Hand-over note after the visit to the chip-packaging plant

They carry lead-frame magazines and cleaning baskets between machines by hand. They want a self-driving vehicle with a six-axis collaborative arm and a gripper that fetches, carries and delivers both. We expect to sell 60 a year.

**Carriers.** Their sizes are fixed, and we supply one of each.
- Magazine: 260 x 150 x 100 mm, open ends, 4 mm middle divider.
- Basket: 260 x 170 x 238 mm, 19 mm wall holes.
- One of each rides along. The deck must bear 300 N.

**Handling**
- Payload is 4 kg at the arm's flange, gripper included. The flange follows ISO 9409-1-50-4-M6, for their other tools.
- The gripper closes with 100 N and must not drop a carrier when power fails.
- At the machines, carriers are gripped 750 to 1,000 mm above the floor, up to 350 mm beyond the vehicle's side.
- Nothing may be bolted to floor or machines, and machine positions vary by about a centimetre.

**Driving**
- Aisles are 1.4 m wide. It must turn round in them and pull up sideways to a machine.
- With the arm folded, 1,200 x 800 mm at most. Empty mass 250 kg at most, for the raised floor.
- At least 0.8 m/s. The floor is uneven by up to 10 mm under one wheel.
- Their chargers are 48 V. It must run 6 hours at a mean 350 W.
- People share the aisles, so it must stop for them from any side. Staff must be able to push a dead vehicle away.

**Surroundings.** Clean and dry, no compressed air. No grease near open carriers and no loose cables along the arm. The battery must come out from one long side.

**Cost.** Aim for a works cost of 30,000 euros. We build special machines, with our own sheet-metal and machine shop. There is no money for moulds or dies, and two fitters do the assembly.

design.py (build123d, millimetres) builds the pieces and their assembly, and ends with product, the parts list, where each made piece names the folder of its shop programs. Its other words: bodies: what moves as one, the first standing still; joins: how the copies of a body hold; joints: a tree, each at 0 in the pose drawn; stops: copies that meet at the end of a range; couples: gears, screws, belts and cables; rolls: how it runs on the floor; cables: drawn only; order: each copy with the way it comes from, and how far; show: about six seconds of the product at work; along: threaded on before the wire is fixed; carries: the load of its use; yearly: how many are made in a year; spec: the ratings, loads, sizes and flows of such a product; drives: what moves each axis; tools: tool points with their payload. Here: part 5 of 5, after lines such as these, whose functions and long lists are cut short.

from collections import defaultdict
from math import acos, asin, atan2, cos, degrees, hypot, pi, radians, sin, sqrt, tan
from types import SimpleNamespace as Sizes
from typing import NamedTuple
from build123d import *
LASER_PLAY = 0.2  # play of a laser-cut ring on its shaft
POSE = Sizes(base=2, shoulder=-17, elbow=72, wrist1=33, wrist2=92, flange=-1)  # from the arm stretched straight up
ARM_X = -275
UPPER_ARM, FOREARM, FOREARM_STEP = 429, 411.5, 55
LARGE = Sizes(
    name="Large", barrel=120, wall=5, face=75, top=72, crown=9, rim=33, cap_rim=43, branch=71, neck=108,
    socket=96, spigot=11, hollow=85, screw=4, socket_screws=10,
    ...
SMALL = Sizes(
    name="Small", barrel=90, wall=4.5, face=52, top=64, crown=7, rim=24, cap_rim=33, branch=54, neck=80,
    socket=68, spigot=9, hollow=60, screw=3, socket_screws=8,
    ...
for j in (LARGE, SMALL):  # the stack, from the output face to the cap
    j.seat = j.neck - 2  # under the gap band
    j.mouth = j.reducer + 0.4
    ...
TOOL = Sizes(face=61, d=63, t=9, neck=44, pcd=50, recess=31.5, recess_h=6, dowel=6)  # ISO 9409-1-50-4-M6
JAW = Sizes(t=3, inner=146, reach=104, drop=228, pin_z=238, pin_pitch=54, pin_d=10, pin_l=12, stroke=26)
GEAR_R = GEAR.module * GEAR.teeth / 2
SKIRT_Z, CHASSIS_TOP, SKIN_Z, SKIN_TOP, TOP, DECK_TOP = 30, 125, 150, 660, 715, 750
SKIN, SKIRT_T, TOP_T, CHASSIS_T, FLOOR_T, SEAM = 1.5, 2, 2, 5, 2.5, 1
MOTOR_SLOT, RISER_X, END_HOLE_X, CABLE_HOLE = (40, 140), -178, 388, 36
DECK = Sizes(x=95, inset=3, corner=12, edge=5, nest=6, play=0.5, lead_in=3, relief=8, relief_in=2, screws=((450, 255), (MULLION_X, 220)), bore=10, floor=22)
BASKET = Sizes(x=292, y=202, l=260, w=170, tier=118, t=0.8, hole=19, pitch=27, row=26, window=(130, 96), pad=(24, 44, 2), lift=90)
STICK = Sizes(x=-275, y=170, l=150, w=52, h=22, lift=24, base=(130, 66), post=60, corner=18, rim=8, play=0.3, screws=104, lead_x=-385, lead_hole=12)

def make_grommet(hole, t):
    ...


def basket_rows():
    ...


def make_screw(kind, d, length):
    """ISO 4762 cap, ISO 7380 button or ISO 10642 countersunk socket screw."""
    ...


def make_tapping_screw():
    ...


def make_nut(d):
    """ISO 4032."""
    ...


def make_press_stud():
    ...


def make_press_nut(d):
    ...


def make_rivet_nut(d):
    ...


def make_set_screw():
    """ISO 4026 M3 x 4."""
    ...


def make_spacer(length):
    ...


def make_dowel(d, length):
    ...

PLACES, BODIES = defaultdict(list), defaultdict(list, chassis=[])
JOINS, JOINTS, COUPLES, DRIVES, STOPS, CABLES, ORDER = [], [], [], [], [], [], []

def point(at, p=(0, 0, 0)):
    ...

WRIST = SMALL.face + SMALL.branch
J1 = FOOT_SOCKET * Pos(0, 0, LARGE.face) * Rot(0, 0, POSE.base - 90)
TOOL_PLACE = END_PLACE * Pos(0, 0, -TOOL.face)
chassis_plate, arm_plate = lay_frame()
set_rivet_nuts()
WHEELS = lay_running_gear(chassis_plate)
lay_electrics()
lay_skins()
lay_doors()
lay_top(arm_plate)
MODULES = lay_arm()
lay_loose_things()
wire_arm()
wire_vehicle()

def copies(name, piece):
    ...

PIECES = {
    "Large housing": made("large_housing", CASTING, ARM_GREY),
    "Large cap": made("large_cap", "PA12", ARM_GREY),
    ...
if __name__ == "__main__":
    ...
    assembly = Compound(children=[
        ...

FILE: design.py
        *copies("Grommet", make_grommet(STICK.lead_hole, TOP_T)),  # Grommet
        *copies("Chassis grommet", make_grommet(CABLE_HOLE, CHASSIS_T)),  # Chassis grommet
        *copies("Floor grommet", make_grommet(CABLE_HOLE, FLOOR_T)),  # Floor grommet
        *copies("Tapping screw", make_tapping_screw()),  # Tapping screw

        *copies("Nut M4", make_nut(4)),  # Nut M4
        *copies("Nut M5", make_nut(5)),  # Nut M5
        *copies("Press stud M5", make_press_stud()),  # Press stud M5
        *copies("Press nut M4", make_press_nut(4)),  # Press nut M4
        *copies("Rivet nut M4", make_rivet_nut(4)),  # Rivet nut M4
        *copies("Press nut M5", make_press_nut(5)),  # Press nut M5
        *copies("Rivet nut M5", make_rivet_nut(5)),  # Rivet nut M5
        *copies("Set screw M3x4", make_set_screw()),  # Set screw M3x4
        *copies("Button screw M3x8", make_screw("Button", 3, 8)),  # Button screw M3x8
        *copies("Button screw M4x6", make_screw("Button", 4, 6)),  # Button screw M4x6
        *copies("Button screw M4x8", make_screw("Button", 4, 8)),  # Button screw M4x8
        *copies("Button screw M4x10", make_screw("Button", 4, 10)),  # Button screw M4x10
        *copies("Button screw M4x12", make_screw("Button", 4, 12)),  # Button screw M4x12
        *copies("Button screw M5x8", make_screw("Button", 5, 8)),  # Button screw M5x8
        *copies("Button screw M5x12", make_screw("Button", 5, 12)),  # Button screw M5x12
        *copies("Cap screw M3x6", make_screw("Cap", 3, 6)),  # Cap screw M3x6
        *copies("Cap screw M3x10", make_screw("Cap", 3, 10)),  # Cap screw M3x10
        *copies("Cap screw M3x12", make_screw("Cap", 3, 12)),  # Cap screw M3x12
        *copies("Cap screw M3x14", make_screw("Cap", 3, 14)),  # Cap screw M3x14
        *copies("Cap screw M3x20", make_screw("Cap", 3, 20)),  # Cap screw M3x20
        *copies("Cap screw M3x30", make_screw("Cap", 3, 30)),  # Cap screw M3x30
        *copies("Cap screw M4x8", make_screw("Cap", 4, 8)),  # Cap screw M4x8
        *copies("Cap screw M4x10", make_screw("Cap", 4, 10)),  # Cap screw M4x10
        *copies("Cap screw M4x12", make_screw("Cap", 4, 12)),  # Cap screw M4x12
        *copies("Cap screw M4x16", make_screw("Cap", 4, 16)),  # Cap screw M4x16
        *copies("Cap screw M4x25", make_screw("Cap", 4, 25)),  # Cap screw M4x25
        *copies("Cap screw M4x35", make_screw("Cap", 4, 35)),  # Cap screw M4x35
        *copies("Cap screw M5x8", make_screw("Cap", 5, 8)),  # Cap screw M5x8
        *copies("Cap screw M5x20", make_screw("Cap", 5, 20)),  # Cap screw M5x20
        *copies("Cap screw M5x30", make_screw("Cap", 5, 30)),  # Cap screw M5x30
        *copies("Cap screw M5x35", make_screw("Cap", 5, 35)),  # Cap screw M5x35
        *copies("Cap screw M6x20", make_screw("Cap", 6, 20)),  # Cap screw M6x20
        *copies("Cap screw M8x16", make_screw("Cap", 8, 16)),  # Cap screw M8x16
        *copies("Cap screw M10x25", make_screw("Cap", 10, 25)),  # Cap screw M10x25
        *copies("Dowel 2x6", make_dowel(2, 6)),  # Dowel 2x6
        *copies("Dowel 4x10", make_dowel(4, 10)),  # Dowel 4x10
        *copies("Dowel 6x12", make_dowel(6, 12)),  # Dowel 6x12
        *copies("Dowel 6x16", make_dowel(6, 16)),  # Dowel 6x16
        *copies("Painted screw M4x10", make_screw("Button", 4, 10)),  # Painted screw M4x10
        *copies("Skirt screw M5x8", make_screw("Button", 5, 8)),  # Skirt screw M5x8
        *copies("Spacer M3x8", make_spacer(8)),  # Spacer M3x8
        *copies("Spacer M3x12", make_spacer(12)),  # Spacer M3x12
        *copies("Spacer M3x18", make_spacer(18)),  # Spacer M3x18
        *copies("Spacer M3x20", make_spacer(20)),  # Spacer M3x20
        *copies("Sunk screw M3x8", make_screw("Sunk", 3, 8)),  # Sunk screw M3x8
        *copies("Sunk screw M3x10", make_screw("Sunk", 3, 10)),  # Sunk screw M3x10
        *copies("Sunk screw M4x10", make_screw("Sunk", 4, 10)),  # Sunk screw M4x10
        *copies("Sunk screw M6x80", make_screw("Sunk", 6, 80)),  # Sunk screw M6x80
    ])


def reach(x, y, z, turn):
    """Joint moves that bring the tool flange to that place, facing down and turned so far about z."""
    side, dx = LARGE.branch - FOREARM_STEP + WRIST, x - ARM_X
    out, up = sqrt(dx ** 2 + y ** 2 - side ** 2) - WRIST, z + TOOL.face + SMALL.face - J1.position.Z
    base = degrees(atan2(y, dx) + asin(side / hypot(dx, y)))
    elbow = acos((out ** 2 + up ** 2 - UPPER_ARM ** 2 - FOREARM ** 2) / (2 * UPPER_ARM * FOREARM))
    shoulder, elbow = degrees(atan2(out, up) - atan2(FOREARM * sin(elbow), UPPER_ARM + FOREARM * cos(elbow))), degrees(elbow)
    moves = {"base": base - POSE.base, "shoulder": shoulder - POSE.shoulder, "elbow": elbow - POSE.elbow,
             "wrist 1": 90 - shoulder - elbow - POSE.wrist1, "wrist 2": 90 - POSE.wrist2, "flange": turn - base - POSE.flange}
    return {name: round(angle, 2) for name, angle in moves.items()}


def at_basket(lift):
    """The jaws' pins stand at the top of the basket's uppermost holes."""
    holes = DECK_TOP - DECK.nest + BASKET.t + BASKET.tier + basket_rows()[-1]
    return reach(BASKET.x, BASKET.y, holes + (BASKET.hole - JAW.pin_d) / 2 - 1 + JAW.pin_z + lift, 90)


def carry(*lifts):
    return [{"move": {**at_basket(lift), "basket": lift}, "seconds": 0.12, "steady": True} for lift in lifts]


SHOW = [{"move": {"roll": 600, "base": -35, "wrist 2": -30}, "seconds": 1.4}, {"move": at_basket(70), "seconds": 1.3}, {"move": at_basket(0), "seconds": 0.5},
        {"move": {"grip": int(degrees((JAW.inner - BASKET.l / 2 - LASER_PLAY) / GEAR_R))}, "seconds": 0.4}, *carry(*range(15, BASKET.lift, 15), *range(BASKET.lift, -1, -15)),
        {"move": {"grip": 0}, "seconds": 0.4}, {"move": at_basket(70), "seconds": 0.5}]

product = {
    "name": "Mobile manipulator for carrier transport",
    "yearly": 60,
    "pieces": PIECES,
    "bodies": BODIES,
    # "glue" in a joint is retaining compound; every screw in the arm, the gripper and the running gear goes in with medium thread locker
    "joins": JOINS,
    "joints": JOINTS,
    "stops": STOPS,
    "couples": COUPLES,
    # A large joint is rated at its reducer's permissible average torque, and its peak is the reducer's repeated peak; the motor gives both.
    # The shoulder holds the arm stretched level with its payload within that rating
    # The vehicle speeds up and brakes at 0.2 g at most sideways. The wheels at the arm's end take the whole roll moment: of its 150 kg the outer one
    # then carries 95 unladen, 105 with the deck's load shared, and 118 with all of that load in one nest. Only in the last case does the inner one
    # just unload; the rocker's stops keep the vehicle from tipping
    "drives": DRIVES,
    "tools": [{"on": "Tool flange-1", "at": point(TOOL_PLACE), "payload_kg": 4}],  # the 2 kg gripper is part of it
    "rolls": {"along": [1, 0, 0], "wheels": [[wheel.name, *wheel.rollers] for wheel in WHEELS]},
    "carries": [{"on": ["Deck-1"], "newtons": 300}],
    # Supply rails
    #   48 V, 50 Ah battery: its plug, the 80 A fuse, then the isolator in the skin
    #   48 V charge, 30 A: the two contacts in the skirt, dead until the safety controller closes the charge relay;
    #     the relay's lead comes from the 40 A fuse in the block, behind the isolator
    #   48 V hand charge, 15 A fuse: the socket in the skin, ahead of the isolator, so that it also fills a flat battery
    #   48 V control, 10 A fuse behind the isolator: both converters and the charge meter
    #   48 V switched, 65 A peak: two contactors in series, then the power board's fused outlets
    #     arm controller's power input 30 A; each wheel drive 15 A; braking chopper 10 A
    #   48 V arm bus, 25 A peak: from the arm controller through the large driver boards; red and black wires, violet bus beside them
    #   48 V wrist bus, 10 A fuse on the elbow's board: through the small driver boards to the tool board
    #   24 V at the tool socket, from the tool board's converter behind a 1 A fuse
    #   24 V, 10 A, from its converter, whatever the contactors do: safety controller, scanners, contactor coils, lamp, fans, hour meter,
    #     and the logic of the arm controller (with its stick) and of the wheel drives
    #   24 V brake release, 5 A fuse: the buffer battery, which the 24 V rail keeps charged; it holds the four wheel brakes open for half an hour
    #   12 V, 12 A, from its converter: the computer, which feeds radio, display and nest sensors, and the pendant with 5 V
    # Loads
    #   each joint's motor: the three half bridges of its driver board, three orange wires (large AWG 16 in PTFE on a 24 A plug, 21 A peak; small 6.5 A)
    #   each joint's brake solenoid: the board's brake switch, blue lead; both encoders: read heads soldered to that board,
    #     which keeps the count of whole turns in a ferroelectric memory while the brake holds the joint
    #   gripper motor with encoder and brake: the M12 tool socket; that socket, camera, light ring and guide button: the tool board, black leads;
    #     the camera's lead is plugged in at the camera, when its pod goes on
    #   each wheel motor with brake and encoder: its wheel drive, orange hybrid cable; the drives share a violet CAN line from the computer,
    #     and a blue line from the safety controller with 24 V and both channels of safe torque off
    #   both scanners: one violet cable to the safety controller, and one that takes the scans to the computer, which navigates by them
    #   fans: 24 V converter; lamp: safety controller; each by a blue lead out and a black one back
    #   nest sensors, display, pendant socket and radio: the computer; antenna: the radio, black coaxial cable
    # Stops
    #   a scanner's field: arm and wheels brake under power, the wheel drives then go to safe torque off, and the work resumes when the field is clear
    #   the stop button, or the stick's by way of the arm controller's logic: the drives brake, and 0.5 s later the safety controller drops both contactors,
    #     blue leads, which cuts every drive and lets the brakes fall; the reset button, blue lead, closes them again
    #   the release switch, to push the vehicle by hand: its break contact, violet lead, makes the safety controller hold safe torque off;
    #     its make contact pulls the release relay, which moves each wheel's brake from its drive's output to the buffer battery,
    #     by a blue lead to the terminals where the orange cable's brake cores land. It needs no drive, contactor or main battery
    # The plugs on the cables' ends are not drawn
    # A lead without a black one beside it is a cable of several cores that holds its own return
    "cables": CABLES,
    "order": ORDER,
    "show": SHOW,
    "spec": {"grams": 200000,
             "size": [None, None, None], "volts": 48, "watts": 350, "run_hours": 6, "mates": [["Tool flange-1", "PCD 50"]],
             "work": [{"drive": "grip", "by": "motor", "out": "far jaw", "travel": JAW.stroke, "newtons": 100, "rated": 1800}]},
}
